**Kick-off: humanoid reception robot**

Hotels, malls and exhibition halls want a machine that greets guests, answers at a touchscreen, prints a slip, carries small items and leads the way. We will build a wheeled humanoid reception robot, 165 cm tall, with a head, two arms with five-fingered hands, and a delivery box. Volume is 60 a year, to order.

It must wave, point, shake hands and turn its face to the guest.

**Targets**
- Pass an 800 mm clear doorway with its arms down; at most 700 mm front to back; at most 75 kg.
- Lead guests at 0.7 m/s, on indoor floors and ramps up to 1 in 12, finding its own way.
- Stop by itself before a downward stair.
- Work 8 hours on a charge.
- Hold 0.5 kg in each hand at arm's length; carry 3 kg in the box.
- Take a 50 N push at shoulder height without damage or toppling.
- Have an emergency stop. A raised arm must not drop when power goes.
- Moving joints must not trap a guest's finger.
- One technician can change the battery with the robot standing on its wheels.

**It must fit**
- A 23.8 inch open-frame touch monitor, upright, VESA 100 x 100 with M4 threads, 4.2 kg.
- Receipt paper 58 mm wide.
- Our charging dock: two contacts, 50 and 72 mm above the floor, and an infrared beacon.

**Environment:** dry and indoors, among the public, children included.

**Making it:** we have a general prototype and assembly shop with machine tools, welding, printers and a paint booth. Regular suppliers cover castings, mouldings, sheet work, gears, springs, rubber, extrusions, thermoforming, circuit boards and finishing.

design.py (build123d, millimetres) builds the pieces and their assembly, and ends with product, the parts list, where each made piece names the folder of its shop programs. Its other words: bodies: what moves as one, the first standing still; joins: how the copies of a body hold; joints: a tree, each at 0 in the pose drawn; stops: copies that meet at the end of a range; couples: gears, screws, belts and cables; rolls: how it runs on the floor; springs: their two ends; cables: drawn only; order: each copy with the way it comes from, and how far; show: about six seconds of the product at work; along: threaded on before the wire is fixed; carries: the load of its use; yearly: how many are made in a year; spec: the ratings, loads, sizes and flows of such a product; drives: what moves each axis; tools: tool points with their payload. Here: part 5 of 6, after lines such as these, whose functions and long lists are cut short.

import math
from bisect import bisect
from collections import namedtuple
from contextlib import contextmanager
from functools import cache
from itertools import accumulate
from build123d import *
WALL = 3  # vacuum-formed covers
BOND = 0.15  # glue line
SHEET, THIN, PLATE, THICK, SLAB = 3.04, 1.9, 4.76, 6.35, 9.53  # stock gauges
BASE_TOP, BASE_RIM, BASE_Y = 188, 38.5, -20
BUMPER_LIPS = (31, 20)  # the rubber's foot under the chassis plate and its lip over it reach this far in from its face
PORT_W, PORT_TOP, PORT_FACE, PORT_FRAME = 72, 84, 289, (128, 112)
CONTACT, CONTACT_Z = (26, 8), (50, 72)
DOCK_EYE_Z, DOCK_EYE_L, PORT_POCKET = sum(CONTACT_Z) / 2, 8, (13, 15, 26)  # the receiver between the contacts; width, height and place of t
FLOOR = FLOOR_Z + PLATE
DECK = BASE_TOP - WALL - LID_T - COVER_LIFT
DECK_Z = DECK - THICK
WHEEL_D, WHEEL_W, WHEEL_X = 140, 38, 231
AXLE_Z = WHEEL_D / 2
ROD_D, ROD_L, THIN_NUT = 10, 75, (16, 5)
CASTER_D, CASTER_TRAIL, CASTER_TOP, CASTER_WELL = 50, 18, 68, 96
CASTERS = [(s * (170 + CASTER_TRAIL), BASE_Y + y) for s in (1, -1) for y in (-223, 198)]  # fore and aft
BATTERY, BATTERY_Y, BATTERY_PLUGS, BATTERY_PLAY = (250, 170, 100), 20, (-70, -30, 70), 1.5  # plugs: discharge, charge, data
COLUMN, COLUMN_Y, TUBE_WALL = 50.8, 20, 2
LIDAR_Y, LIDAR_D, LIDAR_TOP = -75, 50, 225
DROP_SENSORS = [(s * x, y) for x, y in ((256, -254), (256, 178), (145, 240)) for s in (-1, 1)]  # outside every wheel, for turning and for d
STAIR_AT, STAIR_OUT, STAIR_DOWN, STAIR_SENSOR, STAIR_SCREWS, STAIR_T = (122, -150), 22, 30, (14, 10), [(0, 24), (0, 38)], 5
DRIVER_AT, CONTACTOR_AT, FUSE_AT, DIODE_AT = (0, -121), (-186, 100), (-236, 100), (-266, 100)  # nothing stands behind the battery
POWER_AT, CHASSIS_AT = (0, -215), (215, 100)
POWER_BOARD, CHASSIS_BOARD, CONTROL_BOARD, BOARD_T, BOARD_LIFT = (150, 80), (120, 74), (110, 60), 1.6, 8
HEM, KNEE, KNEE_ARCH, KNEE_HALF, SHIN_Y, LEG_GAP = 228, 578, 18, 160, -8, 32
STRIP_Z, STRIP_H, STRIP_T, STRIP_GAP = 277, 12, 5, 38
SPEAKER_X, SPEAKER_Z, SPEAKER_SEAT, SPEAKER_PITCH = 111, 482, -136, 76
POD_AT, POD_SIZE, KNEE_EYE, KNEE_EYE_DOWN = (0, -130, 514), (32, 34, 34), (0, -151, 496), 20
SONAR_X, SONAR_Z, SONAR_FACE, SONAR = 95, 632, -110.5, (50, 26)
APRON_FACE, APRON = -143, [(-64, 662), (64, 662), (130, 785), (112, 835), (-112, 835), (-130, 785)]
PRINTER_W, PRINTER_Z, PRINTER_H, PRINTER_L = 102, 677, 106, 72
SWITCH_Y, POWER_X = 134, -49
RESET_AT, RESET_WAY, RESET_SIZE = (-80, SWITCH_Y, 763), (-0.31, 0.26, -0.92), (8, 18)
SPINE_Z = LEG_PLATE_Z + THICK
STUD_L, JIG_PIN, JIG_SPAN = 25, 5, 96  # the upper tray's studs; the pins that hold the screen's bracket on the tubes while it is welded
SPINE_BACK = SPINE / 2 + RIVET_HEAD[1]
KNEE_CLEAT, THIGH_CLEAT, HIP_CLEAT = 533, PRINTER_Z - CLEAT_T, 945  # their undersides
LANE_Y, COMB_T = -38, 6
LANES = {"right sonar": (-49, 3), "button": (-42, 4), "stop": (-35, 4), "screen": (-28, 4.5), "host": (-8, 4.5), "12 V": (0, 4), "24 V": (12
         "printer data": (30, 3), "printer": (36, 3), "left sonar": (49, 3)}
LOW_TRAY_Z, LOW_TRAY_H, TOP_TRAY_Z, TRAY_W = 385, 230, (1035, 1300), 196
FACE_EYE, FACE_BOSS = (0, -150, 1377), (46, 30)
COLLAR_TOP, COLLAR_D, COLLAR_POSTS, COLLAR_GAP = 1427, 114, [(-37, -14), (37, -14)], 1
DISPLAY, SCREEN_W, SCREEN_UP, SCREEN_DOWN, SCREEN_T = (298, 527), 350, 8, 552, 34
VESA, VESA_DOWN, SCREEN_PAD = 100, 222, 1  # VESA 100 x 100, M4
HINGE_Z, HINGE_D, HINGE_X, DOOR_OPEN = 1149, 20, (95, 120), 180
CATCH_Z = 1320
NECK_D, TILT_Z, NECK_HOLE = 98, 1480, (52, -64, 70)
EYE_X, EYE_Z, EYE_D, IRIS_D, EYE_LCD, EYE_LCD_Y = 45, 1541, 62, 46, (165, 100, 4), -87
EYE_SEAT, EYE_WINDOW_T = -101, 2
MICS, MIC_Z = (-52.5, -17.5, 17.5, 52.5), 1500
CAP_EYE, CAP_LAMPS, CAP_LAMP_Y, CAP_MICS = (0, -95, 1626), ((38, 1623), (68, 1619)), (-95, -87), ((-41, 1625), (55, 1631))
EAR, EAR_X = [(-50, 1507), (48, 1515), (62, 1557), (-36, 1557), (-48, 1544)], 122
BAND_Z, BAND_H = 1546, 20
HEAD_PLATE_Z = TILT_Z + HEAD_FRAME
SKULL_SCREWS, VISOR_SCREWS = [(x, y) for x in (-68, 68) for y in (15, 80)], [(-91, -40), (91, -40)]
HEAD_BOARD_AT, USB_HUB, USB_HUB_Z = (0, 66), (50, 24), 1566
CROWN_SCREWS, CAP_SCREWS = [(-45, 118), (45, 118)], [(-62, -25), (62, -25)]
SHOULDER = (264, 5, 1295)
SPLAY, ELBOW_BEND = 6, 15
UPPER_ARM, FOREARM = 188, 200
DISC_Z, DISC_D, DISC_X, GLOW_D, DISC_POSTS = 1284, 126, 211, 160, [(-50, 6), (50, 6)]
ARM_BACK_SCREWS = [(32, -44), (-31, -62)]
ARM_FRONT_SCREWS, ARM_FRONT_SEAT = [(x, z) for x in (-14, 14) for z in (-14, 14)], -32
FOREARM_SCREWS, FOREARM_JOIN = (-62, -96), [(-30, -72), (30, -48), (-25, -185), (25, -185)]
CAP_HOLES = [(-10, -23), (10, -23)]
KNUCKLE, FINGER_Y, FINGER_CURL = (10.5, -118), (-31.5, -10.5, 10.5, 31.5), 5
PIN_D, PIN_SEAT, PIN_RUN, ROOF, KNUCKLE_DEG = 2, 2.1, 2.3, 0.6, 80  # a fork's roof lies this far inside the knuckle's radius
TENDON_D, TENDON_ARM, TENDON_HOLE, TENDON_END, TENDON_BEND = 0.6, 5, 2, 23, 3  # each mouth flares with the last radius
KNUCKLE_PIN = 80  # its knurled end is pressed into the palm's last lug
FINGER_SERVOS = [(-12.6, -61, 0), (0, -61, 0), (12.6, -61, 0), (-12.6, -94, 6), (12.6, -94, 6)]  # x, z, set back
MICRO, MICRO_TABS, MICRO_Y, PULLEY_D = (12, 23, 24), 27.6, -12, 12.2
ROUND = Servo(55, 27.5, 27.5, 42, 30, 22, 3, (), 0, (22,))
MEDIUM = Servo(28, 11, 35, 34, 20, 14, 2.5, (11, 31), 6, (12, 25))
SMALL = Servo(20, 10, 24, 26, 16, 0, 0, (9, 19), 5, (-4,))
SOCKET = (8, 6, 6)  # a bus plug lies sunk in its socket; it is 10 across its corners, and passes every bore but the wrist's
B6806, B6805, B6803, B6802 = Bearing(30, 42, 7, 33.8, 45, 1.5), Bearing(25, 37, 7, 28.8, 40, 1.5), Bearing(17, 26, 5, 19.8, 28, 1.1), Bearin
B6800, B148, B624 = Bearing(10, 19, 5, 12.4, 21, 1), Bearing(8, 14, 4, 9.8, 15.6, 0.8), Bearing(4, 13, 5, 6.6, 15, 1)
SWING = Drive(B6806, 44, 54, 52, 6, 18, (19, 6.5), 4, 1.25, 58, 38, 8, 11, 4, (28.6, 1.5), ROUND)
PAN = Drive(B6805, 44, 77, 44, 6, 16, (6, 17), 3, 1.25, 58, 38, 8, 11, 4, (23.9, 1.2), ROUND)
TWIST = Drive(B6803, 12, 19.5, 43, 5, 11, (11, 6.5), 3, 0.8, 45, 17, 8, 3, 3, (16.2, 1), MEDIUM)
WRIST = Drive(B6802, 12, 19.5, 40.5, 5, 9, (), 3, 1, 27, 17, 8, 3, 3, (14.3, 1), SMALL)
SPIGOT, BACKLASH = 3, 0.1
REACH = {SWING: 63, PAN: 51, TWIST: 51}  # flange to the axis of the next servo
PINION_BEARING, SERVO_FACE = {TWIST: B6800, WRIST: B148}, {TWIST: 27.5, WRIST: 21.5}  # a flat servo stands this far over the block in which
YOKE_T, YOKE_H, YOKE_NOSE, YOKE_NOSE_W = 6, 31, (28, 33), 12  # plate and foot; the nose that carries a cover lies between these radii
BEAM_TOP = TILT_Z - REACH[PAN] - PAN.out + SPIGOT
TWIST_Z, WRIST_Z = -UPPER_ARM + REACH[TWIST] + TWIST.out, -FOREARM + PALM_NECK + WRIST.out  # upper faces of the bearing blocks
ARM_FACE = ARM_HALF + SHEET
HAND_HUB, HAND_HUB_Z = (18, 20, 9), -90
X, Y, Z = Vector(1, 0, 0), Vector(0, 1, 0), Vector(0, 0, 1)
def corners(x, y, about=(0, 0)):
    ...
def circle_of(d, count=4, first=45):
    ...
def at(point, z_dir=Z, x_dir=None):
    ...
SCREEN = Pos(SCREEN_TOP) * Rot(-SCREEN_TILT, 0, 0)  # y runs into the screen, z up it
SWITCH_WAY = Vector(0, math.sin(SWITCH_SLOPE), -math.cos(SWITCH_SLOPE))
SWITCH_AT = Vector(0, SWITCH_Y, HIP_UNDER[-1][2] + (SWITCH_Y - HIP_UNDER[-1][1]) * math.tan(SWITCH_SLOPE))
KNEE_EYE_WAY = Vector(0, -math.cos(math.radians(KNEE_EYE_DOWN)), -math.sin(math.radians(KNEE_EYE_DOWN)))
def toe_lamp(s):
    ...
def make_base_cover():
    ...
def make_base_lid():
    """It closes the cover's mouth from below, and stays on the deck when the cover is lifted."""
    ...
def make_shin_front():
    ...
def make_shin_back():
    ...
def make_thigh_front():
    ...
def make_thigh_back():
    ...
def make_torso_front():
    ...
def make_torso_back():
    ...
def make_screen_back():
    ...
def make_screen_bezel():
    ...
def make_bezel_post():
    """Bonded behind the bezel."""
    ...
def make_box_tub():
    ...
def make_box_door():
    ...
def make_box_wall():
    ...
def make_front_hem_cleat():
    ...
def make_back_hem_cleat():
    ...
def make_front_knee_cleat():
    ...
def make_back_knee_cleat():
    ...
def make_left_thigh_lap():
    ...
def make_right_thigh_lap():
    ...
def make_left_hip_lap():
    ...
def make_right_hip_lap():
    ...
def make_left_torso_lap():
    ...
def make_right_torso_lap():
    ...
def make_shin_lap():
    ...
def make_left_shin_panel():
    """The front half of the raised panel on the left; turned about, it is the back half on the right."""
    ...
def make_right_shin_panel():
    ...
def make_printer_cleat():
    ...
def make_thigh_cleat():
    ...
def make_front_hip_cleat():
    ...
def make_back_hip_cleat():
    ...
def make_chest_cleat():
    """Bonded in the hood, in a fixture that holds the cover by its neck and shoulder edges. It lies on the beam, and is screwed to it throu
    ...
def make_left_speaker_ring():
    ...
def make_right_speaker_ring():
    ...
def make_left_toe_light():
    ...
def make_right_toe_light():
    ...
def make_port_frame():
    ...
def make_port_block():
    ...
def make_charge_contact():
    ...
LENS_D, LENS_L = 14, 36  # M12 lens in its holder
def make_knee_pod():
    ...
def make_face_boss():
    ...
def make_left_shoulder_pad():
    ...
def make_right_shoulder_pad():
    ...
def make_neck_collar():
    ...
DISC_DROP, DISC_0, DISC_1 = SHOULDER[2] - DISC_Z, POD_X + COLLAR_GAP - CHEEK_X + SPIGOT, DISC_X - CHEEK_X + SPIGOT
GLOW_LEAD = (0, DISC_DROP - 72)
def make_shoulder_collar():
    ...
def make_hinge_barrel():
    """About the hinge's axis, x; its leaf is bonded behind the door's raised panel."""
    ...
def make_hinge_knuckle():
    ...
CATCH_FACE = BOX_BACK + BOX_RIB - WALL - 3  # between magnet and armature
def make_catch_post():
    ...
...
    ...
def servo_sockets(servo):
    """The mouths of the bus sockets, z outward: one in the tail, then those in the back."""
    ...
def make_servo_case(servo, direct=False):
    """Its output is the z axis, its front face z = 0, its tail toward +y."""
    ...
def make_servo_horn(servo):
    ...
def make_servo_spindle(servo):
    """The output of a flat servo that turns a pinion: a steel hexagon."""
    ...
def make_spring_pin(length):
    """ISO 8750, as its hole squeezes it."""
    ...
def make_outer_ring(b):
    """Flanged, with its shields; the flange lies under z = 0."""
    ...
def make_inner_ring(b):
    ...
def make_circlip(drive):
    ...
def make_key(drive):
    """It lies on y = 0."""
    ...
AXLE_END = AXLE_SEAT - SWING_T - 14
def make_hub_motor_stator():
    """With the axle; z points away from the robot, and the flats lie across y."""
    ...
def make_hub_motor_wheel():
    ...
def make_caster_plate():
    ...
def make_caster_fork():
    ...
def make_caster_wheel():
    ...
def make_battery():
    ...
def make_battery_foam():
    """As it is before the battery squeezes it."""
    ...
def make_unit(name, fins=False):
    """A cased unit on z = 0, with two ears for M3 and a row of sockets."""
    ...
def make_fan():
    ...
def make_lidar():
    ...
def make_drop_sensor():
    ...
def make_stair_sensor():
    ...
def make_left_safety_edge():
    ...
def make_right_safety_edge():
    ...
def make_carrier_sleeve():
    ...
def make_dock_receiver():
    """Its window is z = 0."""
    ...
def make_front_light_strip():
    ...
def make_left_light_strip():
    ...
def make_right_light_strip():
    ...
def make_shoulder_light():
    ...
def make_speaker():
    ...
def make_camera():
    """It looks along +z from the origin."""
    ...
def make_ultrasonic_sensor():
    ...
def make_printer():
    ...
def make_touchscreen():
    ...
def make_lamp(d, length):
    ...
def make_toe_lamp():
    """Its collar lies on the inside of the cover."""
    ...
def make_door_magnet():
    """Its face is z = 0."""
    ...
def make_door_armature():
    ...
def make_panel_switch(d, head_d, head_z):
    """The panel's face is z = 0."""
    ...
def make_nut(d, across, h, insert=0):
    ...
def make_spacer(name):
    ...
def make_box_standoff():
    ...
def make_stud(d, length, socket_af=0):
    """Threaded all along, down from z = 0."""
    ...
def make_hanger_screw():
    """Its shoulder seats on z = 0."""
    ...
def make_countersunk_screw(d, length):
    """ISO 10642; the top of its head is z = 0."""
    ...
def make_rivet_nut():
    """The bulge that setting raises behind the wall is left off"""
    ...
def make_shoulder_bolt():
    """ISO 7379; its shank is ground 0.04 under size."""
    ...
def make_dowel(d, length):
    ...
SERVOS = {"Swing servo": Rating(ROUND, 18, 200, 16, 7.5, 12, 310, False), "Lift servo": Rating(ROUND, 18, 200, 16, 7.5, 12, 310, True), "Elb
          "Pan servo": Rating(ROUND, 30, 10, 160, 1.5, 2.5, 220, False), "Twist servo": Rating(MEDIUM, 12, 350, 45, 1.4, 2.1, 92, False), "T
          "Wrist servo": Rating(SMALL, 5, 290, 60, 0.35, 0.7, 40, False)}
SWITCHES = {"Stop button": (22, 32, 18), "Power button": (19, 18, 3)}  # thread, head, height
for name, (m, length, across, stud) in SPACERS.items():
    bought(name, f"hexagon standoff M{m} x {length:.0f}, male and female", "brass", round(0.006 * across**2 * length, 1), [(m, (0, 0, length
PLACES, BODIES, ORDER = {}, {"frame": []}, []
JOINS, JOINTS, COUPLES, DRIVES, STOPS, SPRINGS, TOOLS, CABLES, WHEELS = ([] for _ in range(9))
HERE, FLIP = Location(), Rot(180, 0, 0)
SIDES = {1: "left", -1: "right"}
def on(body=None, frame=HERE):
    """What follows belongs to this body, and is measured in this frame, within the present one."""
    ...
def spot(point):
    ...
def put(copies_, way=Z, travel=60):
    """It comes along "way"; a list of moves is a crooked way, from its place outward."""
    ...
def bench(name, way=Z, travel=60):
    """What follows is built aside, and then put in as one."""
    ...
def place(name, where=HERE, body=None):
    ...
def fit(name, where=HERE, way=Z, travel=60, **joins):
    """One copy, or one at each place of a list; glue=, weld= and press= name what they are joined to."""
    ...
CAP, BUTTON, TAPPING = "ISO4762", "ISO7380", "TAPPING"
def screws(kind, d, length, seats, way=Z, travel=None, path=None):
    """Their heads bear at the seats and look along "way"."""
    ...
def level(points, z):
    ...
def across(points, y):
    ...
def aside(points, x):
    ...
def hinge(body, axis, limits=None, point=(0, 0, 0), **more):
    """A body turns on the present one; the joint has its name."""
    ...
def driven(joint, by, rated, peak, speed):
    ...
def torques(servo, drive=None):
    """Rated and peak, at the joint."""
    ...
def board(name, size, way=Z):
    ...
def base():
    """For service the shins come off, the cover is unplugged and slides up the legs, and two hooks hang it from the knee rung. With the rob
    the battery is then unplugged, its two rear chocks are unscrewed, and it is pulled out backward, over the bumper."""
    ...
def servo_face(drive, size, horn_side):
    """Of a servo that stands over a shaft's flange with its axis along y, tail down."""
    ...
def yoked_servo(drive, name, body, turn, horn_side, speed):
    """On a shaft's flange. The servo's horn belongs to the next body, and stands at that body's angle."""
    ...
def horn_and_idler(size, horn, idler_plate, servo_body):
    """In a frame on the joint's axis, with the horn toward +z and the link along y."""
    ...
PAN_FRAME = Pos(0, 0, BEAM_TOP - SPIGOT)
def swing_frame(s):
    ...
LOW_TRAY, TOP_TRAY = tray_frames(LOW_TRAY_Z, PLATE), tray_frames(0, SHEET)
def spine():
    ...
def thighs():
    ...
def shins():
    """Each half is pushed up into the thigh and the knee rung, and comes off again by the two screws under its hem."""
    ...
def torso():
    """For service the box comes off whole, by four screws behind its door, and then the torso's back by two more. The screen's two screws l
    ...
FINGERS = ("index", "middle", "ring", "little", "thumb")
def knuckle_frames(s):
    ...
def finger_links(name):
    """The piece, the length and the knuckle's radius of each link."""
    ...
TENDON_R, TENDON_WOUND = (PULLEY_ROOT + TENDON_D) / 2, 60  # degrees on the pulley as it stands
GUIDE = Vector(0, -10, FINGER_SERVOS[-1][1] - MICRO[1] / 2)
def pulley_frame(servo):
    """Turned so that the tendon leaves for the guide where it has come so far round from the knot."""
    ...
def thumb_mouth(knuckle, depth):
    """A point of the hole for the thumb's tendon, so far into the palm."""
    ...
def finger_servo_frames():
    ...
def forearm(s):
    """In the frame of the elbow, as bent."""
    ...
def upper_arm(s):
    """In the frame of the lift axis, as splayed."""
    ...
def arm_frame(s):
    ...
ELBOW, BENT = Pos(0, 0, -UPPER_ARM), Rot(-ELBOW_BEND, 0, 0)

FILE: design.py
def arm(s):
    side, title = SIDES[s], SIDES[s].title()
    swing, lift, twist, elbow = (f"{side} {joint}" for joint in ("shoulder swing", "shoulder lift", "arm twist", "elbow"))
    with on(frame=swing_frame(s)):
        with bench(f"{side} collar", Z, 80):
            collar = fit("Shoulder collar")
            fit("Shoulder lamp", Pos(*GLOW_LEAD, DISC_0 + 2), Z, 20, glue=collar)
            fit("Shoulder light", Pos(0, DISC_DROP, DISC_0 + 2 + BOND), glue=collar)
        screws(CAP, 3, 12, level(DISC_POSTS, SPIGOT + 4))
        with on(swing, Pos(0, 0, SWING.out) * Rot(0, 0, 90)):
            lift_horn = yoked_servo(SWING, "Lift", lift, s * SPLAY, -s, 45)
    with on(swing, Pos(s * SHOULDER[0], *SHOULDER[1:]) * Rot(0, 0, 90 - 90 * s)):
        fit("Shoulder hub", HERE, X, 110)
        screws(CAP, 3, 8, aside(NOSE_HOLES, YOKE_NOSE[1] + 3), X)
    with on(swing, arm_frame(s)):
        hinge(lift, Y * -s, (0, 80))
    with on(lift, arm_frame(s)):
        with bench(f"{side} upper arm", -Z, 80):
            idler, elbow_horn = upper_arm(s)
        with on(frame=at((0, 0, 0), -Y, X)):
            horn_and_idler(ROUND, lift_horn, idler, swing)
        with on(twist, ELBOW):
            fit("Elbow band", HERE, X * s, 50)
            screws(CAP, 3, 8, level(NOSE_HOLES, -YOKE_NOSE[1] - 3), -Z)
            hinge(elbow, -X, (-ELBOW_BEND, 100 - ELBOW_BEND))
        with on(elbow, ELBOW * BENT):
            with bench(f"{side} forearm", -Z, 80):
                idler = forearm(s)
            with on(frame=at((0, 0, 0), X, Y)):
                horn_and_idler(ROUND, elbow_horn, idler, twist)
            for turn in (0, 180):
                with on(frame=Rot(0, 0, turn)):
                    fit("Elbow cap", HERE, X, 40)
                    screws(BUTTON, 3, 6, aside(CAP_HOLES, ARM_FACE + 3), X, 30)
            fit(f"{title} forearm inner", HERE, X * -s, 50)
            screws(CAP, 3, 8, [(-s * (ARM_FACE + 5), 0, z) for z in FOREARM_SCREWS], X * -s, 30)
            fit(f"{title} forearm outer", HERE, X * s, 50)
            screws(TAPPING, 2.2, 9.5, aside(FOREARM_JOIN, -s * 3), X * -s, path=[X * -s * 52, Y * 260])
            with on(frame=Pos(0, 0, -FOREARM)):
                TOOLS.append({"on": f"{title} palm-1", "at": spot((0, 0, -90)), "payload_kg": 0.5})
        fit(f"{title} arm front", HERE, -Y)
        screws(CAP, 3, 8, across(ARM_FRONT_SCREWS, ARM_FRONT_SEAT), -Y, 20)
        fit(f"{title} arm back", HERE, Y)
        screws(TAPPING, 2.9, 13, [(s * x, 3.5, z) for x, z in ARM_BACK_SCREWS], Y)


# ---------------------------------------------------------------- head


def head():
    fit("Neck collar", HERE, Z, 90)
    screws(CAP, 3, 12, level(COLLAR_POSTS, BEAM_TOP + 4))
    axis, top = Pos(0, 0, TILT_Z), HEAD_PLATE_Z + SHEET
    with on("head pan"):
        with on(frame=PAN_FRAME * Pos(0, 0, PAN.out) * Rot(0, 0, 90)):
            fit("Grommet", glue=fit("Tilt angle", [HERE, Rot(0, 0, 180)]))
            screws(CAP, 3, 8, level(corners(*PAN.holes), SHEET))
            face = servo_face(PAN, MEDIUM, -1)
            put(motor := [place("Tilt servo", face), place("Tilt servo output", face, "head tilt")])
            for s in (1, -1):
                screws(BUTTON, 3, 8, [(s * (MEDIUM.w / 2 + SHEET), 0, REACH[PAN] - y) for y in MEDIUM.sides], X * s)
            driven("head tilt", motor, *torques("Tilt servo"), 45)
        fit("Neck sleeve", axis, Z, 90)
        screws(CAP, 3, 8, level(NOSE_HOLES, TILT_Z + MEDIUM.nose + 3))
        hinge("head tilt", -X, (-15, 40), axis.position)
    with on("head tilt"):
        with bench("head frame", Z, 80):
            fit("Head plate", Pos(0, 0, HEAD_PLATE_Z))
            fit("Head horn bracket", axis, -Z)
            idler = fit("Head idler bracket", axis * Rot(0, 0, 180), -Z)
            screws(CAP, 3, 6, level(corners(*HEAD_BRACKET_HOLES[1]), top))
            with on(frame=Pos(*HEAD_BOARD_AT, top)):
                board("Control board", CONTROL_BOARD)
        with on(frame=axis * at((0, 0, 0), X, Y)):
            horn_and_idler(MEDIUM, motor[1], idler, "head pan")
        with bench("face", -Y, 120):
            visor = fit("Visor")
            fit("Chin", HERE, -Z, glue=visor)
            fit("Microphone array", at((0, MIC_Y, MIC_Z), Y, X), Y, glue=visor)
            fit("Eye window", [at((x, EYE_SEAT - BOND, z), -Y) for x, z in EYES], -Y, glue=visor)
            lcd = fit("Eye display", at((0, EYE_LCD_Y, EYE_Z), Y, X), Y, glue=visor)
            fit("USB hub", at((0, EYE_LCD_Y + EYE_LCD[2] + BOND, USB_HUB_Z), Y, X), Y, glue=lcd)
        screws(TAPPING, 2.9, 9.5, level(VISOR_SCREWS, top))
        with bench("skull", Y, 200):
            skull = fit("Skull")
            for s, side in SIDES.items():
                ear = fit(f"{side.title()} ear", HERE, X * s, glue=skull)
                fit("Ear light", Pos(s * (EAR_X + BOND + 1) - 1, 0, 0) * Plane.YZ.location, X * s, glue=ear)
            band = fit("Head band", HERE, Y, glue=skull)
            fit("Head light strip", HERE, Y, glue=band)
        screws(TAPPING, 2.9, 9.5, level(SKULL_SCREWS, top))
        with bench("crown", Z, 120):
            cap = fit("Cap")
            fit("Camera", at(CAP_EYE, -Y, X), [Y * 15, Z * -60], glue=cap)
            fit("Fill light", [at((x, y, z), -Y) for (x, z), y in zip(CAP_LAMPS, CAP_LAMP_Y)], -Y, glue=cap)
            fit("Microphone", at((CAP_MICS[0][0], -88, CAP_MICS[0][1]), -Y), Y, 12, glue=cap)
            fit("Touch sensor", TOUCH, -Z, glue=cap)
            fit("Crown", HERE, -Z, 80)
            screws(TAPPING, 2.9, 16, level(CAP_SCREWS, CAP_SEAT), -Z)
        screws(CAP, 3, 6, level(CROWN_SCREWS, top + 3))


base()
spine()
thighs()
shins()
torso()
for side_ in SIDES:
    arm(side_)
head()


# ================================================================ cables and tendons

RED, LEAD, SIGNAL = "red rubber", "black rubber", "grey rubber"


def via(body, frame, *points):
    return [(body, (frame * Pos(p)).position) for p in points]


def on_bodies(way):
    """A bare point is on the frame."""
    return [step if len(tuple(step)) == 2 else ("frame", Vector(step)) for step in way]


def cable(d, finish, *way):
    """Straight from corner to corner, and bent at 3.3 diameters. From 3 mm up it is a sheath with several cores."""
    way = on_bodies(way)
    legs = [q - p for (_, p), (_, q) in zip(way, way[1:])]
    backs = [0, *(3.3 * d * math.tan(math.radians(a.get_angle(b)) / 2) for a, b in zip(legs, legs[1:])), 0]
    share = [min(1, 0.98 * leg.length / (a + b + 0.01)) for leg, a, b in zip(legs, backs, backs[1:])]
    through = [(way[0][0], way[0][1], legs[0])]
    for k, (body, p) in enumerate(way[1:-1], 1):
        back = backs[k] * min(share[k - 1], share[k])
        through += [(body, p + leg.normalized() * back * side, leg) for leg, side in ((legs[k - 1], -1), (legs[k], 1))][back < 0.2:]
    through.append((way[-1][0], way[-1][1], legs[-1]))
    CABLES.append({"d": d, "finish": finish, "through": [[body, [round(v, 2) for v in p], [round(v, 3) for v in leg.normalized()]] for body, p, leg in through]})


def twin(*way):
    """A red and a black lead, side by side."""
    for finish, shift in ((RED, 0.35), (LEAD, -0.35)):
        cable(1.2, finish, *((body, p + Vector(shift, shift, shift)) for body, p in on_bodies(way)))


def bus(*way):
    """The servos' lead, made for twisting: 2 x 0.5 mm2 for 24 V, and a twisted pair."""
    cable(4, LEAD, *way)


def ribbon(*way):
    """A flat lead of four cores, 0.14 mm2 each, given by its thickness."""
    cable(1, SIGNAL, *way)


def socket(name, about, frame, shift=0, out=24):
    """Out of a cased unit's row of sockets."""
    _, length, h, _ = UNITS[name]
    return via("frame", frame, *((about[0] + shift, about[1] + length / 2 - 9, z) for z in (h - 4, h + out)))


def plug(plugs, name, frame, shift=0, out=30, body="frame"):
    x, y = plugs[name]
    return via(body, frame, *((x + shift, y, BOARD_LIFT + BOARD_T + z) for z in (0, out)))


def servo_leads(name, number=1, out=13.5):
    """Out of each socket of this copy of a servo."""
    body = next(body for body, copies_ in BODIES.items() if f"{name}-{number}" in copies_)
    return [via(body, PLACES[name][number - 1] * mouth, (0, 0, -SOCKET[2]), (0, 0, out)) for mouth in servo_sockets(SERVOS[name].size)]


def over(ends, z):
    """Straight above a lead's outer end."""
    return (ends[-1][1].X, ends[-1][1].Y, z)


def column(k):
    """Up the column, in one of fifteen lanes."""
    x, y = 8 * (k % 5 - 2), COLUMN_Y + 12 * (k // 5 - 1)
    return [(x, y, DECK_Z - 22), (x, y, SPINE_Z + 13)]


def riser(lane, low=285, top=HIP_CLEAT + 20):
    """Up the front of the rungs' windows, through the combs."""
    return [(LANES[lane][0], LANE_Y, z) for z in (low, top)]


def rising(lane, finish, *way):
    cable(LANES[lane][1], finish, *way)


def body_cables():
    floor, (front, back), upper = Pos(0, 0, FLOOR), LOW_TRAY, TOP_TRAY[1]
    duct = DECK_Z - 22  # between battery and deck
    power = lambda name, shift=0, out=30: plug(POWER_PLUGS, name, floor * Pos(POWER_AT), shift, out)
    chassis = lambda name, out=60: plug(CHASSIS_PLUGS, name, floor * Pos(CHASSIS_AT), 0, out)
    top = lambda name, shift=0, out=30: plug(CONTROL_PLUGS, name, upper * Pos(0, TOP_BOARD_Z, 0), shift, out)
    low = lambda name, about, shift: socket(name, about, floor, shift, 26)
    rail = lambda volts, shift: socket(*LOW_FRONT[(12, 5).index(volts)], front, shift)
    fused = lambda shift: socket(*LOW_FRONT[2], front, shift, 20)
    tray = lambda name, shift: socket(name, (-LOW_BACK[name][0], LOW_BACK[name][1]), back, shift)
    host = lambda shift: socket("Android host", (0, HOST_Z), upper * Pos(0, 0, BOARD_LIFT), shift)
    behind = lambda x: (x, 70, TOP_TRAY_Z[0] - 25)
    up_behind = lambda lane, low: [*riser(lane, low), behind(LANES[lane][0])]

    # battery, fuse, contactor and wheels
    pack = lambda x, out=30: [(x, BATTERY_Y + BATTERY[1] / 2 + y, FLOOR + 68) for y in (8, 8 + out)]
    drain, charge, gauge = BATTERY_PLUGS
    to_power = lambda x, name, shift=0: [(x, -118, 118), (-90, -124, 114), over(power(name, shift), 105), power(name, shift)[0]]
    cable(5, RED, *pack(drain - 4, 34), (-170, 147, 108), over(low("Main fuse", FUSE_AT, -4), 108), low("Main fuse", FUSE_AT, -4)[0])
    cable(5, RED, low("Main fuse", FUSE_AT, 4)[0], over(low("Main fuse", FUSE_AT, 4), 100), (-222, 78, 122), (-165, 72, 124), *to_power(-160, "battery", -3))
    cable(5, LEAD, *pack(drain + 4, 20), (-160, 128, 122), (-160, 84, 126), (-136, 60, 118), *to_power(-136, "battery", 3))
    for shift, x in ((-4, -152), (4, -144)):
        ends = low("Contactor", CONTACTOR_AT, 3 * shift)
        cable(5, RED, ends[0], over(ends, 116 + shift), (x - 12, 72, 108), (x, 30, 106), (x, -112, 106), (-70, -135, 92 + shift), over(power("contactor", shift), 88 + shift), power("contactor", shift)[0])
    cable(3, LEAD, *low("Contactor", CONTACTOR_AT, 0), (-166, 62, 96), (-160, -100, 96), (-135, -175, 92), over(power("coil"), 84), power("coil")[0])
    ends = low("Wheel driver", DRIVER_AT, 0)
    cable(7, LEAD, power("wheels")[0], over(power("wheels"), 100), over(ends, 100), ends[0])
    for z, shift, finish in zip(CONTACT_Z, (-6, 0), (LEAD, RED)):
        ends = low("Charge diode", DIODE_AT, shift)
        cable(3, finish, (0, PORT_FACE - 1, z), (0, 236 - shift, z), (-70, 222, 90), (-220, 160, 92), over(ends, 88), ends[0])
    ends = low("Charge diode", DIODE_AT, 6)
    cable(4.5, LEAD, ends[0], over(ends, 98), (-200, 156, 102), *pack(charge, 44)[::-1])
    for s, side in SIDES.items():
        axle, ends = s * (WHEEL_X + AXLE_END), low("Wheel driver", DRIVER_AT, s * 55)
        cable(4.5, LEAD, *via(f"{side} suspension", HERE, (axle + s * 20, BASE_Y, AXLE_Z), (s * 156, BASE_Y, AXLE_Z)), (s * 150, -60, 64), (s * 136, -100, 78), (s * 96, -100, 96), over(ends, 96), ends[0])

    # The chassis board: each sensor and lamp has its own lead and plug. Those from the other side cross under the deck, clear of the battery's way out.
    ends = low("Wheel driver", DRIVER_AT, 25)
    cable(3, SIGNAL, *chassis("driver", 48), (168, 68, 92), (136, 40, 90), (136, -88, 90), (90, -92, 104), over(ends, 104), ends[0])
    cable(3, SIGNAL, *chassis("battery", 54), (170, 126, 104), *pack(gauge, 20)[::-1])
    cable(3, SIGNAL, *chassis("dock", 50), (180, 170, 98), (70, 222, 88), *((0, y, DOCK_EYE_Z) for y in (236, PORT_FACE - 1 - DOCK_EYE_L)))
    to_front = lambda x, z: [(168, 72, z), (x, 40, z), (x, -180, z)]
    across_back = lambda y: [(150, y, DECK_Z - 8), (-150, y, DECK_Z - 8)]
    for k, (x, y) in enumerate(DROP_SENSORS):
        way = [*to_front(152 + 2 * k, 112), (0.8 * x, -220, 92)] if y < 0 else [*across_back(112 + 2 * k) * (x < 0), (x - math.copysign(8, x), 0.85 * y, 100)]
        cable(3, SIGNAL, *chassis(f"floor {k + 1}", 66), *way, (x - math.copysign(3, x), y - math.copysign(3, y), 78), (x, y, FLOOR + 14))
    x, y, _ = bumper_points(BUMPER_LIPS[1])[-6]
    for k, s in enumerate(SIDES, 1):
        twin(*chassis(f"edge {k}", 52), *across_back(125) * (s < 0), (s * 160, 150, 100), (s * (x - 6), y - 30, 86), (s * (x - 3), y - 12, FLOOR + 2), (s * x, y, FLOOR + 2))
        twin(*chassis(f"toe {k}", 76), *to_front(160 + s, 122), (s * 105, -240, 100), *via("frame", toe_lamp(s), (0, 0, -26), (0, 0, -9)))
    from_chassis = lambda name, k: [*chassis(name, 80), (170, 68, duct - 2), (60, 56, duct), *column(k)]
    for number, ((s, side), k) in enumerate(zip(SIDES.items(), (4, 9)), 1):
        rising(f"{side} sonar", SIGNAL, *from_chassis(f"sonar {number}", k), *riser(f"{side} sonar", top=KNEE_CLEAT + 50), (s * SONAR_X, -58, SONAR_Z), (s * SONAR_X, SONAR_FACE + 24, SONAR_Z))
    for number, (frame, k) in enumerate(zip(STAIR_FRAMES, (11, 0)), len(DROP_SENSORS) + 1):
        cable(3, SIGNAL, *from_chassis(f"floor {number}", k), (column(k)[0][0], -40, SPINE_Z + 22), *via("frame", frame, (0, 44, 18)), *via("frame", frame * STAIR_FACE, (0, 24, 5), (0, STAIR_SENSOR[0] / 2, 5)))
    for number, (k, x, side) in enumerate(((3, 90, -1), (14, 90, 1), (10, -90, 1)), 1):
        cable(3, LEAD, *from_chassis(f"strip {number}", k), (x / 2, SHIN_Y + side * 90, 268), (x, SHIN_Y + side * 140, STRIP_Z - 2), (x, SHIN_Y + side * 166, STRIP_Z))

    # up the column
    from_power = lambda name, k: [power(name)[0], over(power(name), 110), (POWER_PLUGS[name][0], -150, duct), (column(k)[0][0], -30, duct), *column(k)]
    for name, volts, k, x in (("12 V", 12, 2, 28), ("5 V", 5, 1, -28)):
        cable(4.5, LEAD, *from_power(name, k), (x, -34, 272), *rail(volts, x)[::-1])
    rising("24 V", LEAD, *from_power("servos", 7), *up_behind("24 V", 285), (12, 70, 1190), *top("24 V", 0, 36)[::-1])
    for name, k, x in (("stop", 6, 0), ("button", 5, POWER_X)):
        tail = SWITCH_AT + X * x - SWITCH_WAY * 34
        rising(name, LEAD, *from_power(name, k), *riser(name, top=THIGH_CLEAT + 90), (x, 70, 830), tail - SWITCH_WAY * 30, tail)
    tail = SWITCH_AT - SWITCH_WAY * 34
    twin(*via("frame", at(RESET_AT, RESET_WAY), (0, 0, 2.5 - RESET_SIZE[1]), (0, 0, -46)), tail - SWITCH_WAY * 12 - X * 6, tail - X * 6)
    cable(3, SIGNAL, *power("watch", 0, 40), (96, -126, 86), (140, -114, 84), (140, 62, 84), *chassis("watch", 40)[::-1])
    cable(4, LEAD, *fused(38), (58, -34, 440), (58, -34, 300), (22, -30, 276), *from_chassis("12 V", 8)[::-1])
    cable(4, SIGNAL, *from_chassis("host", 13), (48, 84, 280), *tray("Navigation computer", -48)[::-1])
    cable(4, SIGNAL, (0, LIDAR_Y, DECK), (0, LIDAR_Y, duct + 4), *column(12), (0, 84, 280), *tray("Navigation computer", 0)[::-1])

    # round the lower tray
    round_tray = lambda s, z: [(s * 112, -34, z), (s * 116, 66, z)]
    cable(5, LEAD, *rail(12, -20), *fused(-20)[::-1])
    for source, name, to, z in ((fused(14), "Navigation computer", -36, 450), (fused(22), "Amplifier", -18, 400), (rail(5, -8), "Router", 20, 400)):
        cable(4, LEAD, *source, *round_tray(-1 if name == "Router" else 1, z), *tray(name, to)[::-1])
    cable(4, SIGNAL, *tray("Router", 0), *tray("Navigation computer", 36)[::-1])
    for s in SIDES:
        cable(3, LEAD, *tray("Amplifier", -5 * s), (s * 120, 72, 368), (s * 122, -60, 450), (s * SPEAKER_X, -88, SPEAKER_Z), (s * SPEAKER_X, SPEAKER_SEAT + 28, SPEAKER_Z))
    over_tray = lambda x: [(x, 80, 492), (x, 8, 514)]
    tail = Vector(KNEE_EYE) - KNEE_EYE_WAY * (LENS_L + 6)
    cable(3, SIGNAL, *tray("Navigation computer", 14), *over_tray(-14), (-6, -70, 518), tail - KNEE_EYE_WAY * 16, tail)

    # up the spine
    for name, shift, x, to in (("Router", -14, -24, 44), ("Amplifier", 16, 20, -44)):
        cable(4, SIGNAL, *tray(name, shift), (x, 84, 380), *over_tray(x), (x, 8, HIP_CLEAT + 20), behind(x), *host(to)[::-1])
    rising("host", LEAD, *fused(-8), *up_behind("host", 500), *host(8)[::-1])
    rising("12 V", LEAD, *fused(0), *up_behind("12 V", 500), (0, 76, 1190), *top("12 V")[::-1])
    screen = lambda x: via("frame", SCREEN, *((x, SCREEN_T - WALL + y, -VESA_DOWN) for y in (40, 0)))
    rising("screen", LEAD, *fused(-30), *riser("screen", 500, HIP_CLEAT + 40), *screen(-4))
    printer = lambda x: [(x, -52, PRINTER_Z + 50), (x, APRON_FACE - 1.5 + PRINTER_L, PRINTER_Z + 50)]
    rising("printer", LEAD, *fused(31), *riser("printer", 500, THIGH_CLEAT + 22), *printer(30))
    rising("printer data", SIGNAL, *host(-30), *up_behind("printer data", PRINTER_Z + 90)[::-1], *printer(20))

    # in the torso
    window = lambda x: [(x, 50, TRAY_WINDOW_Z), (x, -30, TRAY_WINDOW_Z)]
    cable(5, SIGNAL, *host(-8), *window(8), *screen(4))
    cable(3, SIGNAL, *host(20), *window(-20), (0, -84, 1300), *((0, FACE_EYE[1] + LENS_L + y, FACE_EYE[2]) for y in (26, 6)))
    cable(3, SIGNAL, *host(32), *top("host")[::-1])
    twin(*top("out 2"), *window(-34), (-14, -12, 1160), (0, -10, FAN_Z), (0, SPINE_BACK - 14, FAN_Z))
    twin(*top("out 1"), (0, 95, CATCH_Z), (0, CATCH_FACE - 20, CATCH_Z))
    for s, number in ((1, 1), (-1, 2)):
        twin(*top(f"out {2 + number}"), (s * 104, 74, 1300), (s * 112, 70, BEAM_TOP + 14), (s * 160, 10, BEAM_TOP + 14), *via("frame", swing_frame(s), (*GLOW_LEAD, 32), (*GLOW_LEAD, DISC_0 - 4)))
        swing_in, _ = servo_leads("Swing servo", number, 18)
        bus(*top(f"bus {3 - 2 * s}"), (s * 104, 62, 1240), (s * 125, 30, swing_in[1][1].Z), *swing_in[::-1])
        arm_cables(s, [*top(f"bus {3 - s}", 0, 36), (s * 100, 64, SHOULDER[2]), (s * 104, *SHOULDER[1:])])
    pan_in, pan_out = servo_leads("Pan servo")
    bus(*top("bus 3"), (44, 84, 1325), (50, 86, 1376), *pan_in[::-1])
    up_the_neck = lambda x, y: [(x, 50, 1314), (x, y, 1308), (x, y, 1345), *via("head pan", HERE, (x, y, TILT_Z - REACH[PAN] + 11))]
    bus(*pan_out, (52, 70, pan_out[1][1].Z), (56, 76, 1318), *up_the_neck(0, 3.6), servo_leads("Tilt servo")[0][0])

    # in the head; the 12 V lead from the neck lies in a loose loop over the head plate, which pays out as the head tilts back
    in_head = lambda *points: via("head tilt", HERE, *points)
    hub = lambda x, out=18: in_head(*((x, EYE_LCD_Y + EYE_LCD[2] + BOND + BOARD_T + 3 + y, USB_HUB_Z) for y in (0, out)))
    brain = lambda name, shift=0, out=22: plug(CONTROL_PLUGS, name, Pos(*HEAD_BOARD_AT, HEAD_PLATE_Z + SHEET), shift, out, "head tilt")
    into_head = lambda s: [*up_the_neck(s * 2.6, -2), *via("head pan", HERE, (s * 30, 0, 1441), (s * 26, -26, 1448), (s * 3, -22, 1486), (s * 3, -22, 1529)), *in_head((s * 3, -6, 1550))]
    cable(4, SIGNAL, *host(-20), (20, 84, 1200), (10, 84, 1300), *into_head(1), *hub(0, 60)[::-1])
    cable(3, LEAD, *top("feed", 0, 40), *into_head(-1), *in_head((-48, -10, 1562), (-60, 26, 1570)), *brain("12 V")[::-1])
    twin(*brain("feed"), *hub(6)[::-1])
    cable(3, SIGNAL, *hub(4), *brain("host", 0, 26)[::-1])
    cable(3, SIGNAL, *hub(-3, 12), *in_head(*((0, EYE_LCD_Y + EYE_LCD[2] + y, EYE_Z) for y in (17, 3))))
    cable(3, SIGNAL, *hub(-7, 20), *in_head((-7, -62, 1520), (-7, -72, 1482), (-22, -90, 1482), (-22, -89, MIC_Z + 2), (0, -88.5, MIC_Z), (0, MIC_Y + BOARD_T + 3, MIC_Z)))
    to_cap = lambda x: in_head((x, -26, 1574), (x, -26, 1608))
    camera_back = lambda x: in_head(*((x, CAP_EYE[1] + LENS_L + y, CAP_EYE[2]) for y in (20, 6)))
    cable(3, SIGNAL, *hub(2), *to_cap(4), *camera_back(1))
    twin(*in_head(*((CAP_MICS[0][0], y, CAP_MICS[0][1]) for y in (-83, -42))), *camera_back(-3))
    for k, ((x, z), y) in enumerate(zip(CAP_LAMPS, CAP_LAMP_Y)):
        twin(*brain(f"out {3 + k}"), *to_cap(10 + 4 * k), *in_head((x, -55, z - 3), (x, y + 14, z)))
    cable(3, SIGNAL, *brain("touch"), *via("head tilt", TOUCH, (0, 0, 56), (0, 0, BOARD_T + 3)))
    twin(*brain("out 2"), *in_head((0, 104, 1568), (0, 126, BAND_Z), (0, 143, BAND_Z)))


def arm_cables(s, start):
    """One 24 V bus runs from servo to servo, the last stretch by way of the hub that makes the fingers' 6 V, and ends at the wrist servo. It twists in the hollow shafts,
    and passes lift and elbow over their axes, where a turn bends it and doesn't pull it."""
    side, upper, number = SIDES[s], arm_frame(s), 1 + (s < 0)
    lift, elbow, fore = f"{side} shoulder lift", f"{side} elbow", upper * ELBOW * BENT
    (lift_in, lift_out), (_, twist_out, twist_in), (elbow_in, elbow_out), (wrist_in,) = (servo_leads(f"{name} servo", number) for name in ("Lift", "Twist", "Elbow", "Wrist"))
    loop, flank, (w, length, h) = ROUND.h / 2 + 13.5, ARM_FACE + 2.6, HAND_HUB
    bus(*start, *via("frame", swing_frame(s), (0, 0, 0)), *lift_in[::-1])
    bus(*lift_out, *via(lift, upper, (s * 11, loop, 4), (0, loop, -43), (0, 0, -43)), twist_in[0])
    bus(*twist_out, *via(lift, upper, (-s * 14.5, 0, -42.5), (-s * 14.5, 0, -91), (0, 0, TWIST_Z + 12)), *elbow_in[::-1])
    middle, top = BED_BACK + h / 2 + 1, HAND_HUB_Z + length / 2
    bus(*elbow_out, *via(elbow, fore, (-loop, 0, -6), (-flank, 0, -20), (-flank, 0, -47), (-flank, 21, -58), (-19, middle, -66), (0, middle, -66), (0, middle, top)))
    for x, z, back in FINGER_SERVOS:
        y = BED_BACK + 1.8
        end = [(math.copysign(w / 2, x), y, z)] if back else [(x / 2, y, top + 6), (x / 2, y, top)]
        ribbon(*via(elbow, fore, (x, MICRO_Y + MICRO[2] + back, z), (x, y, z), *end))
    bus(*via(elbow, fore, (0, centres(WRIST) - SMALL.sockets[0], top - length)), wrist_in[0])

    for name, servo, knuckle, lane in zip(FINGERS, finger_servo_frames(), knuckle_frames(s), circle_of(3.6, 5, 18)):
        tendon(side, name, fore, fore * pulley_frame(servo), knuckle, Vector(lane))

def tendon(side, name, fore, pulley, knuckle, lane):
    """It closes the finger, with 5 N at most. Each knuckle's spring opens it with 11 N mm when straight and 37 when shut; the finger's weight asks 9.
    That torque grows faster than the tendon's lever, 5 to 9 mm, so no knuckle runs ahead of the others.
    It is braided UHMWPE, knotted at its ends; stretch is taken up at the servo's zero. Its PTFE liner, from the guide into the palm, is left off"""
    elbow, wrist, palm, links = f"{side} elbow", f"{side} wrist", fore * Pos(0, 0, -FOREARM), finger_links(name)
    frame, body = palm * knuckle, wrist
    along_finger = via(wrist, palm, thumb_mouth(knuckle, 46)) if name == "thumb" else via(wrist, frame, (-TENDON_ARM, 0, 19.5))
    for j, (_, length, r) in enumerate(links, 1):
        along_finger += via(body, frame, (-TENDON_ARM, 0, r - ROOF))
        frame, body = frame * Rot(0, FINGER_CURL, 0), f"{side} {name} {j}"
        along_finger += via(body, frame, (-TENDON_ARM, 0, ROOF - r), *[(-TENDON_ARM, 0, -TENDON_END)] * (j == len(links)))
        frame *= Pos(0, 0, -length)
    on_pulley = lambda radius, turn: Vector(*circle_of(2 * radius, 1, 90 - turn)[0], sum(PULLEY_GROOVE) / 2)
    way = via(f"{side} {name}", pulley, *(on_pulley(TENDON_R + 0.15, turn) for turn in (0, TENDON_WOUND / 2)))
    way += via(elbow, pulley, on_pulley(TENDON_R + 0.15, TENDON_WOUND), on_pulley(TENDON_R / math.cos(math.radians(36)), TENDON_WOUND + 36))
    way += via(elbow, fore, GUIDE + lane + Z * 2, GUIDE + lane - Z * 7, lane + Vector(0, -5, WRIST_Z + SERVO_FACE[WRIST] - 1), lane + Z * (WRIST_Z + 12))
    cable(TENDON_D, "white plastic", *way, *via(wrist, palm, lane - Z * 18), *along_finger)


# Supply: the battery, 25.9 V 25 Ah, through the 30 A main fuse to the power board. Its minus is tied to the chassis at one plated corner of that board.
# Charging, 29.4 V 7 A: the two contacts -> charge diode with its 10 A fuse -> the battery's charge plug; off the dock the contacts are dead.
#   The receiver between the contacts steers it onto the dock. The battery's gauge gives volts, amperes and charge left, and so shows that the contacts have met.
# Logic rail, 25.9 V: through a 7.5 A fuse and the power button. Power board fuses:
#   12 V, 5 A: converter, 12 V 8 A -> fuse block -> touchscreen and printer, 3 A each; navigation computer, Android host, amplifier (two speakers), chassis board
#     and upper board, 2 A each. Each board has a 1.1 A resettable fuse for its lamps; the upper board has another for the head's board and USB hub.
#   5 V, 1 A: converter, 5 V 3 A -> router; and the stop button's two contacts -> reset button, bridged by the latch relay -> coils of that relay, the servo relay and the contactor
# Motion rail, 25.9 V: through the contactor. The stop and the power button drop it, and only the reset button closes it again. Power board fuses:
#   wheels, 15 A: wheel driver -> two hub motors (phases, Hall sensors and encoder in one cable each); commanded on the chassis board's bus, and enabled through its guard and the latch relay, in series
#   servos, 15 A, 2 x 1.5 mm2: servo relay -> upper board -> five buses, each with a 5 A fuse. Amperes at the servos' current limits:
#     1 and 5: swing 1.2; 2 and 4: lift 1.2, twist 0.6, elbow 0.6, and the hand hub with wrist 0.3 and fingers 0.8 (6 V 3 A); 3: pan 0.8, tilt 0.6
#   Each servo has its own driver and encoder, and no brake. Dropped, or with the battery off, the servo relay shorts their rail through 1 ohm, and a raised arm sinks on its motors:
#     the lift (14.3 V s/rad, 10.7 ohm) at 30 degrees a second with its payload's 7 Nm, even without friction; swing and elbow more slowly.
# Chassis board: inputs from six drop sensors, two stair sensors, two safety edges, two ultrasonic sensors, the dock receiver, the battery's gauge and the motion rail,
#   which shows a stop or a welded contactor; outputs to the ultrasonic triggers, two toe lamps and three light strips.
#   Its guard needs no program: the wheels are enabled only while all eight sensors see floor, each edge reads its end resistor, and the controller's heartbeat runs.
#   A pressed edge, a torn lead or a loose plug brakes them. From a stair's edge it is pulled back by hand.
# Upper board: outputs to the fan, the door magnet's release and two shoulder lamps.
# Head board: input from the touch sensor; outputs to the fill lights and the head light strip.
# USB: navigation computer -> lidar, knee camera, chassis board; Android host -> touchscreen, printer, face camera, upper board, and the head's hub
#   -> eye display, microphone array, head board, and the cap camera with its microphone.
# Heat: some 35 W arise in legs and torso, which are open at the hem, the neck and the shoulders; the fan spreads it over 2 m2 of cover.
# Each lead ends in a keyed plug, and those of the battery and the covers have a service loop; plugs and loops are left off
body_cables()


def show():
    run = 400
    casters = {f"caster {k} swivel": -math.copysign(90, x) for k, (x, _) in enumerate(CASTERS, 1)}
    rolling = {"roll": run, **{f"caster {k} wheel": round(math.degrees(2 * run / CASTER_D)) for k in range(1, len(CASTERS) + 1)}}
    wave = {"right shoulder swing": 90, "right shoulder lift": 30, "right elbow": 60, "right wrist": -80}
    shake = {"right shoulder swing": 35, "right shoulder lift": 0, "right arm twist": 0, "right elbow": 45, "right wrist": 0}
    grip = {**{f"right {name}": 190 for name in FINGERS[:4]}, "right thumb": 20}
    point = {"left shoulder swing": 45, "left shoulder lift": 45, "left arm twist": 40, "left elbow": 35, "left wrist": 90, "left thumb": 25, **{f"left {name}": 270 for name in FINGERS[1:4]}}
    moves = [({**casters, "head pan": -30, "head tilt": 15}, 0.5), ({**rolling, **wave}, 1.6), ({"right arm twist": 30}, 0.5), ({"right arm twist": -30}, 0.9),
             ({"head pan": 0, "head tilt": -12, **shake}, 1), (grip, 0.5), ({"head pan": 45, "head tilt": 0, **dict.fromkeys(grip, 0), **point, "door": DOOR_OPEN}, 1.4)]
    return [{"move": move, "seconds": seconds} for move, seconds in moves]


def copies(name, part):
    return [where * part for where in PLACES[name]]


if __name__ == "__main__":
    assembly = Compound(children=[
        *copies("Chassis plate", make_chassis_plate()),  # Chassis plate
        *copies("Caster bridge", make_caster_bridge()),  # Caster bridge
        *copies("Clevis", make_clevis()),  # Clevis
        *copies("Battery hoop", make_battery_hoop()),  # Battery hoop
        *copies("Swing arm", make_swing_arm()),  # Swing arm
        *copies("Pivot bush", make_pivot_bush()),  # Pivot bush
        *copies("Wheel spring", make_wheel_spring()),  # Wheel spring
        *copies("Battery chock", make_battery_chock()),  # Battery chock
        *copies("Left bumper carrier", make_left_bumper_carrier()),  # Left bumper carrier
        *copies("Right bumper carrier", make_right_bumper_carrier()),  # Right bumper carrier
        *copies("Wheel guard", make_wheel_guard()),  # Wheel guard
        *copies("Power board", make_power_board()),  # Power board
        *copies("Chassis board", make_chassis_board()),  # Chassis board
        *copies("Control board", make_control_board()),  # Control board
        *copies("Pillar", make_pillar()),  # Pillar
        *copies("Deck", make_deck()),  # Deck
        *copies("Spring seat", make_spring_seat()),  # Spring seat
        *copies("Spring guide", make_spring_guide()),  # Spring guide
        *copies("Post", make_post()),  # Post
        *copies("Base lid", make_base_lid()),  # Base lid
        *copies("Base cover", make_base_cover()),  # Base cover
        *copies("Left toe light", make_left_toe_light()),  # Left toe light
        *copies("Right toe light", make_right_toe_light()),  # Right toe light
        *copies("Port frame", make_port_frame()),  # Port frame
        *copies("Port block", make_port_block()),  # Port block
        *copies("Charge contact", make_charge_contact()),  # Charge contact
        *copies("Leg plate", make_leg_plate()),  # Leg plate
        *copies("Stair seat", make_stair_seat()),  # Stair seat
        *copies("Spine tube", make_spine_tube()),  # Spine tube
        *copies("Column", make_column()),  # Column
        *copies("Hem lug", make_hem_lug()),  # Hem lug
        *copies("Knee rung", make_knee_rung()),  # Knee rung
        *copies("Rung", make_rung()),  # Rung
        *copies("Spine cap", make_spine_cap()),  # Spine cap
        *copies("Screen bracket", make_screen_bracket()),  # Screen bracket
        *copies("Cable comb", make_cable_comb()),  # Cable comb
        *copies("Lower tray", make_lower_tray()),  # Lower tray
        *copies("Shoulder beam", make_shoulder_beam()),  # Shoulder beam
        *copies("Neck housing", make_neck_housing()),  # Neck housing
        *copies("Neck shaft", make_neck_shaft()),  # Neck shaft
        *copies("Neck gear", make_neck_gear()),  # Neck gear
        *copies("Twist gear", make_twist_gear()),  # Twist gear
        *copies("Wrist gear", make_wrist_gear()),  # Wrist gear
        *copies("Horn pinion", make_horn_pinion()),  # Horn pinion
        *copies("Twist pinion", make_twist_pinion()),  # Twist pinion
        *copies("Wrist pinion", make_wrist_pinion()),  # Wrist pinion
        *copies("Shoulder cheek", make_shoulder_cheek()),  # Shoulder cheek
        *copies("Shoulder housing", make_shoulder_housing()),  # Shoulder housing
        *copies("Shoulder shaft", make_shoulder_shaft()),  # Shoulder shaft
        *copies("Shoulder gear", make_shoulder_gear()),  # Shoulder gear
        *copies("Thigh front", make_thigh_front()),  # Thigh front
        *copies("Printer cleat", make_printer_cleat()),  # Printer cleat
        *copies("Front hip cleat", make_front_hip_cleat()),  # Front hip cleat
        *copies("Thigh back", make_thigh_back()),  # Thigh back
        *copies("Thigh cleat", make_thigh_cleat()),  # Thigh cleat
        *copies("Back hip cleat", make_back_hip_cleat()),  # Back hip cleat
        *copies("Left thigh lap", make_left_thigh_lap()),  # Left thigh lap
        *copies("Right thigh lap", make_right_thigh_lap()),  # Right thigh lap
        *copies("Left hip lap", make_left_hip_lap()),  # Left hip lap
        *copies("Right hip lap", make_right_hip_lap()),  # Right hip lap
        *copies("Left torso lap", make_left_torso_lap()),  # Left torso lap
        *copies("Right torso lap", make_right_torso_lap()),  # Right torso lap
        *copies("Shin front", make_shin_front()),  # Shin front
        *copies("Left speaker ring", make_left_speaker_ring()),  # Left speaker ring
        *copies("Right speaker ring", make_right_speaker_ring()),  # Right speaker ring
        *copies("Knee pod", make_knee_pod()),  # Knee pod
        *copies("Front hem cleat", make_front_hem_cleat()),  # Front hem cleat
        *copies("Front knee cleat", make_front_knee_cleat()),  # Front knee cleat
        *copies("Shin back", make_shin_back()),  # Shin back
        *copies("Left shin panel", make_left_shin_panel()),  # Left shin panel
        *copies("Right shin panel", make_right_shin_panel()),  # Right shin panel
        *copies("Shin lap", make_shin_lap()),  # Shin lap
        *copies("Back hem cleat", make_back_hem_cleat()),  # Back hem cleat
        *copies("Back knee cleat", make_back_knee_cleat()),  # Back knee cleat
        *copies("Torso front", make_torso_front()),  # Torso front
        *copies("Chest cleat", make_chest_cleat()),  # Chest cleat
        *copies("Face boss", make_face_boss()),  # Face boss
        *copies("Left shoulder pad", make_left_shoulder_pad()),  # Left shoulder pad
        *copies("Right shoulder pad", make_right_shoulder_pad()),  # Right shoulder pad
        *copies("Screen bezel", make_screen_bezel()),  # Screen bezel
        *copies("Bezel post", make_bezel_post()),  # Bezel post
        *copies("Screen back", make_screen_back()),  # Screen back
        *copies("Screen pad", make_screen_pad()),  # Screen pad
        *copies("Upper tray", make_upper_tray()),  # Upper tray
        *copies("Torso back", make_torso_back()),  # Torso back
        *copies("Box wall", make_box_wall()),  # Box wall
        *copies("Catch post", make_catch_post()),  # Catch post
        *copies("Box tub", make_box_tub()),  # Box tub
        *copies("Box door", make_box_door()),  # Box door
        *copies("Hinge barrel", make_hinge_barrel()),  # Hinge barrel
        *copies("Hinge knuckle", make_hinge_knuckle()),  # Hinge knuckle
        *copies("Shoulder collar", make_shoulder_collar()),  # Shoulder collar
        *copies("Shoulder light", make_shoulder_light()),  # Shoulder light
        *copies("Shoulder hub", make_shoulder_hub()),  # Shoulder hub
        *copies("Twist block", make_twist_block()),  # Twist block
        *copies("Twist shaft", make_twist_shaft()),  # Twist shaft
        *copies("Arm horn plate", make_arm_horn_plate()),  # Arm horn plate
        *copies("Arm idler plate", make_arm_idler_plate()),  # Arm idler plate
        *copies("Elbow band", make_elbow_band()),  # Elbow band
        *copies("Wrist block", make_wrist_block()),  # Wrist block
        *copies("Left palm", make_left_palm()),  # Left palm
        *copies("Finger root", make_finger_root()),  # Finger root
        *copies("Finger middle", make_finger_middle()),  # Finger middle
        *copies("Fingertip", make_fingertip()),  # Fingertip
        *copies("Little fingertip", make_little_fingertip()),  # Little fingertip
        *copies("Thumb root", make_thumb_root()),  # Thumb root
        *copies("Thumb tip", make_thumb_tip()),  # Thumb tip
        *copies("Left hand back", make_left_hand_back()),  # Left hand back
        *copies("Left hand key", make_left_hand_key()),  # Left hand key
        *copies("Left wrist band", make_left_wrist_band()),  # Left wrist band
        *copies("Left cuff", make_left_cuff()),  # Left cuff
        *copies("Wrist shaft", make_wrist_shaft()),  # Wrist shaft
        *copies("Servo bed", make_servo_bed()),  # Servo bed
        *copies("Pulley guard", make_pulley_guard()),  # Pulley guard
        *copies("Tendon pulley", make_tendon_pulley()),  # Tendon pulley
        *copies("Forearm horn plate", make_forearm_horn_plate()),  # Forearm horn plate
        *copies("Forearm idler plate", make_forearm_idler_plate()),  # Forearm idler plate
        *copies("Elbow cap", make_elbow_cap()),  # Elbow cap
        *copies("Left forearm inner", make_left_forearm_inner()),  # Left forearm inner
        *copies("Left forearm outer", make_left_forearm_outer()),  # Left forearm outer
        *copies("Left arm front", make_left_arm_front()),  # Left arm front
        *copies("Left arm back", make_left_arm_back()),  # Left arm back
        *copies("Right palm", make_right_palm()),  # Right palm
        *copies("Right hand back", make_right_hand_back()),  # Right hand back
        *copies("Right hand key", make_right_hand_key()),  # Right hand key
        *copies("Right wrist band", make_right_wrist_band()),  # Right wrist band
        *copies("Right cuff", make_right_cuff()),  # Right cuff
        *copies("Right forearm inner", make_right_forearm_inner()),  # Right forearm inner
        *copies("Right forearm outer", make_right_forearm_outer()),  # Right forearm outer
        *copies("Right arm front", make_right_arm_front()),  # Right arm front
        *copies("Right arm back", make_right_arm_back()),  # Right arm back
        *copies("Neck collar", make_neck_collar()),  # Neck collar
        *copies("Tilt angle", make_tilt_angle()),  # Tilt angle
        *copies("Lift yoke", make_lift_yoke()),  # Lift yoke
        *copies("Elbow yoke", make_elbow_yoke()),  # Elbow yoke
        *copies("Neck sleeve", make_neck_sleeve()),  # Neck sleeve
        *copies("Head plate", make_head_plate()),  # Head plate
        *copies("Head horn bracket", make_head_horn_bracket()),  # Head horn bracket
        *copies("Head idler bracket", make_head_idler_bracket()),  # Head idler bracket
        *copies("Visor", make_visor()),  # Visor
        *copies("Chin", make_chin()),  # Chin
        *copies("Eye window", make_eye_window()),  # Eye window
        *copies("Skull", make_skull()),  # Skull
        *copies("Left ear", make_left_ear()),  # Left ear
        *copies("Ear light", make_ear_light()),  # Ear light
        *copies("Right ear", make_right_ear()),  # Right ear
        *copies("Head band", make_head_band()),  # Head band
        *copies("Cap", make_cap()),  # Cap
        *copies("Crown", make_crown()),  # Crown
        *copies("Battery foam", make_battery_foam()),  # Battery foam
        *copies("Caster plate", make_caster_plate()),  # Caster plate
        *copies("Caster fork", make_caster_fork()),  # Caster fork
        *copies("Caster wheel", make_caster_wheel()),  # Caster wheel
        *copies("Caster nut", make_nut(6, 10, 5.2, 1.8)),  # Caster nut
        *copies("Hub motor stator", make_hub_motor_stator()),  # Hub motor stator
        *copies("Hub motor wheel", make_hub_motor_wheel()),  # Hub motor wheel
        *copies("Axle nut", make_nut(12, 18, 10.8)),  # Axle nut
        *copies("Spring rod", make_stud(ROD_D, ROD_L)),  # Spring rod
        *copies("Spring nut", make_nut(ROD_D, *THIN_NUT)),  # Spring nut
        *copies("Shoulder bolt", make_shoulder_bolt()),  # Shoulder bolt
        *copies("Pivot nut", make_nut(8, 13, 6.8, 2.4)),  # Pivot nut
        *copies("Left safety edge", make_left_safety_edge()),  # Left safety edge
        *copies("Right safety edge", make_right_safety_edge()),  # Right safety edge
        *copies("Carrier sleeve", make_carrier_sleeve()),  # Carrier sleeve
        *copies("Carrier screw", make_countersunk_screw(3, 10)),  # Carrier screw
        *copies("Dock receiver", make_dock_receiver()),  # Dock receiver
        *copies("Battery", make_battery()),  # Battery
        *copies("Wheel driver", make_unit("Wheel driver", fins=True)),  # Wheel driver
        *copies("Contactor", make_unit("Contactor")),  # Contactor
        *copies("Main fuse", make_unit("Main fuse")),  # Main fuse
        *copies("Charge diode", make_unit("Charge diode")),  # Charge diode
        *copies("Board spacer", make_spacer("Board spacer")),  # Board spacer
        *copies("Drop sensor", make_drop_sensor()),  # Drop sensor
        *copies("Stair sensor", make_stair_sensor()),  # Stair sensor
        *copies("Lidar", make_lidar()),  # Lidar
        *copies("Cover spacer", make_spacer("Cover spacer")),  # Cover spacer
        *copies("Toe lamp", make_toe_lamp()),  # Toe lamp
        *copies("Rivet nut", make_rivet_nut()),  # Rivet nut
        *copies("Converter", make_unit("Converter", fins=True)),  # Converter
        *copies("Fuse block", make_unit("Fuse block")),  # Fuse block
        *copies("Navigation computer", make_unit("Navigation computer", fins=True)),  # Navigation computer
        *copies("Router", make_unit("Router")),  # Router
        *copies("Amplifier", make_unit("Amplifier")),  # Amplifier
        *copies("F6805 outer ring", make_outer_ring(B6805)),  # F6805 outer ring
        *copies("F6805 inner ring", make_inner_ring(B6805)),  # F6805 inner ring
        *copies("Key 4", make_key(SWING)),  # Key 4
        *copies("Circlip 25", make_circlip(PAN)),  # Circlip 25
        *copies("F6806 outer ring", make_outer_ring(B6806)),  # F6806 outer ring
        *copies("F6806 inner ring", make_inner_ring(B6806)),  # F6806 inner ring
        *copies("Circlip 30", make_circlip(SWING)),  # Circlip 30
        *copies("Swing servo", make_servo_case(ROUND)),  # Swing servo
        *copies("Swing servo output", make_servo_horn(ROUND)),  # Swing servo output
        *copies("Printer", make_printer()),  # Printer
        *copies("Ultrasonic sensor", make_ultrasonic_sensor()),  # Ultrasonic sensor
        *copies("Stop button", make_panel_switch(*SWITCHES["Stop button"])),  # Stop button
        *copies("Stop button nut", make_nut(22, 26, 3)),  # Stop button nut
        *copies("Power button", make_panel_switch(*SWITCHES["Power button"])),  # Power button
        *copies("Reset button", make_lamp(*RESET_SIZE)),  # Reset button
        *copies("Power button nut", make_nut(19, 23, 3)),  # Power button nut
        *copies("Front light strip", make_front_light_strip()),  # Front light strip
        *copies("Speaker", make_speaker()),  # Speaker
        *copies("Camera", make_camera()),  # Camera
        *copies("Left light strip", make_left_light_strip()),  # Left light strip
        *copies("Right light strip", make_right_light_strip()),  # Right light strip
        *copies("Touchscreen", make_touchscreen()),  # Touchscreen
        *copies("Fan", make_fan()),  # Fan
        *copies("Android host", make_unit("Android host", fins=True)),  # Android host
        *copies("Box standoff", make_box_standoff()),  # Box standoff
        *copies("Tray stud", make_stud(4, STUD_L, 2)),  # Tray stud
        *copies("Screen spacer", make_spacer("Screen spacer")),  # Screen spacer
        *copies("Hanger screw", make_hanger_screw()),  # Hanger screw
        *copies("Door magnet", make_door_magnet()),  # Door magnet
        *copies("Door armature", make_door_armature()),  # Door armature
        *copies("Hinge pin", make_dowel(4, 40)),  # Hinge pin
        *copies("Shoulder lamp", make_lamp(3, 6)),  # Shoulder lamp
        *copies("Lift servo", make_servo_case(ROUND, True)),  # Lift servo
        *copies("Lift servo output", make_servo_horn(ROUND)),  # Lift servo output
        *copies("Elbow servo", make_servo_case(ROUND, True)),  # Elbow servo
        *copies("Elbow servo output", make_servo_horn(ROUND)),  # Elbow servo output
        *copies("Pan servo", make_servo_case(ROUND)),  # Pan servo
        *copies("Pan servo output", make_servo_horn(ROUND)),  # Pan servo output
        *copies("Twist servo", make_servo_case(MEDIUM)),  # Twist servo
        *copies("Twist servo output", make_servo_spindle(MEDIUM)),  # Twist servo output
        *copies("Tilt servo", make_servo_case(MEDIUM, True)),  # Tilt servo
        *copies("Tilt servo output", make_servo_horn(MEDIUM)),  # Tilt servo output
        *copies("F6802 outer ring", make_outer_ring(B6802)),  # F6802 outer ring
        *copies("F6802 inner ring", make_inner_ring(B6802)),  # F6802 inner ring
        *copies("F6803 outer ring", make_outer_ring(B6803)),  # F6803 outer ring
        *copies("F6803 inner ring", make_inner_ring(B6803)),  # F6803 inner ring
        *copies("F6800 outer ring", make_outer_ring(B6800)),  # F6800 outer ring
        *copies("F6800 inner ring", make_inner_ring(B6800)),  # F6800 inner ring
        *copies("MF148 outer ring", make_outer_ring(B148)),  # MF148 outer ring
        *copies("MF148 inner ring", make_inner_ring(B148)),  # MF148 inner ring
        *copies("Key 3", make_key(TWIST)),  # Key 3
        *copies("Circlip 15", make_circlip(WRIST)),  # Circlip 15
        *copies("Circlip 17", make_circlip(TWIST)),  # Circlip 17
        *copies("F624 outer ring", make_outer_ring(B624)),  # F624 outer ring
        *copies("F624 inner ring", make_inner_ring(B624)),  # F624 inner ring
        *copies("Finger pin", make_spring_pin(16)),  # Finger pin

        *copies("Knuckle pin", make_dowel(PIN_D, KNUCKLE_PIN)),  # Knuckle pin
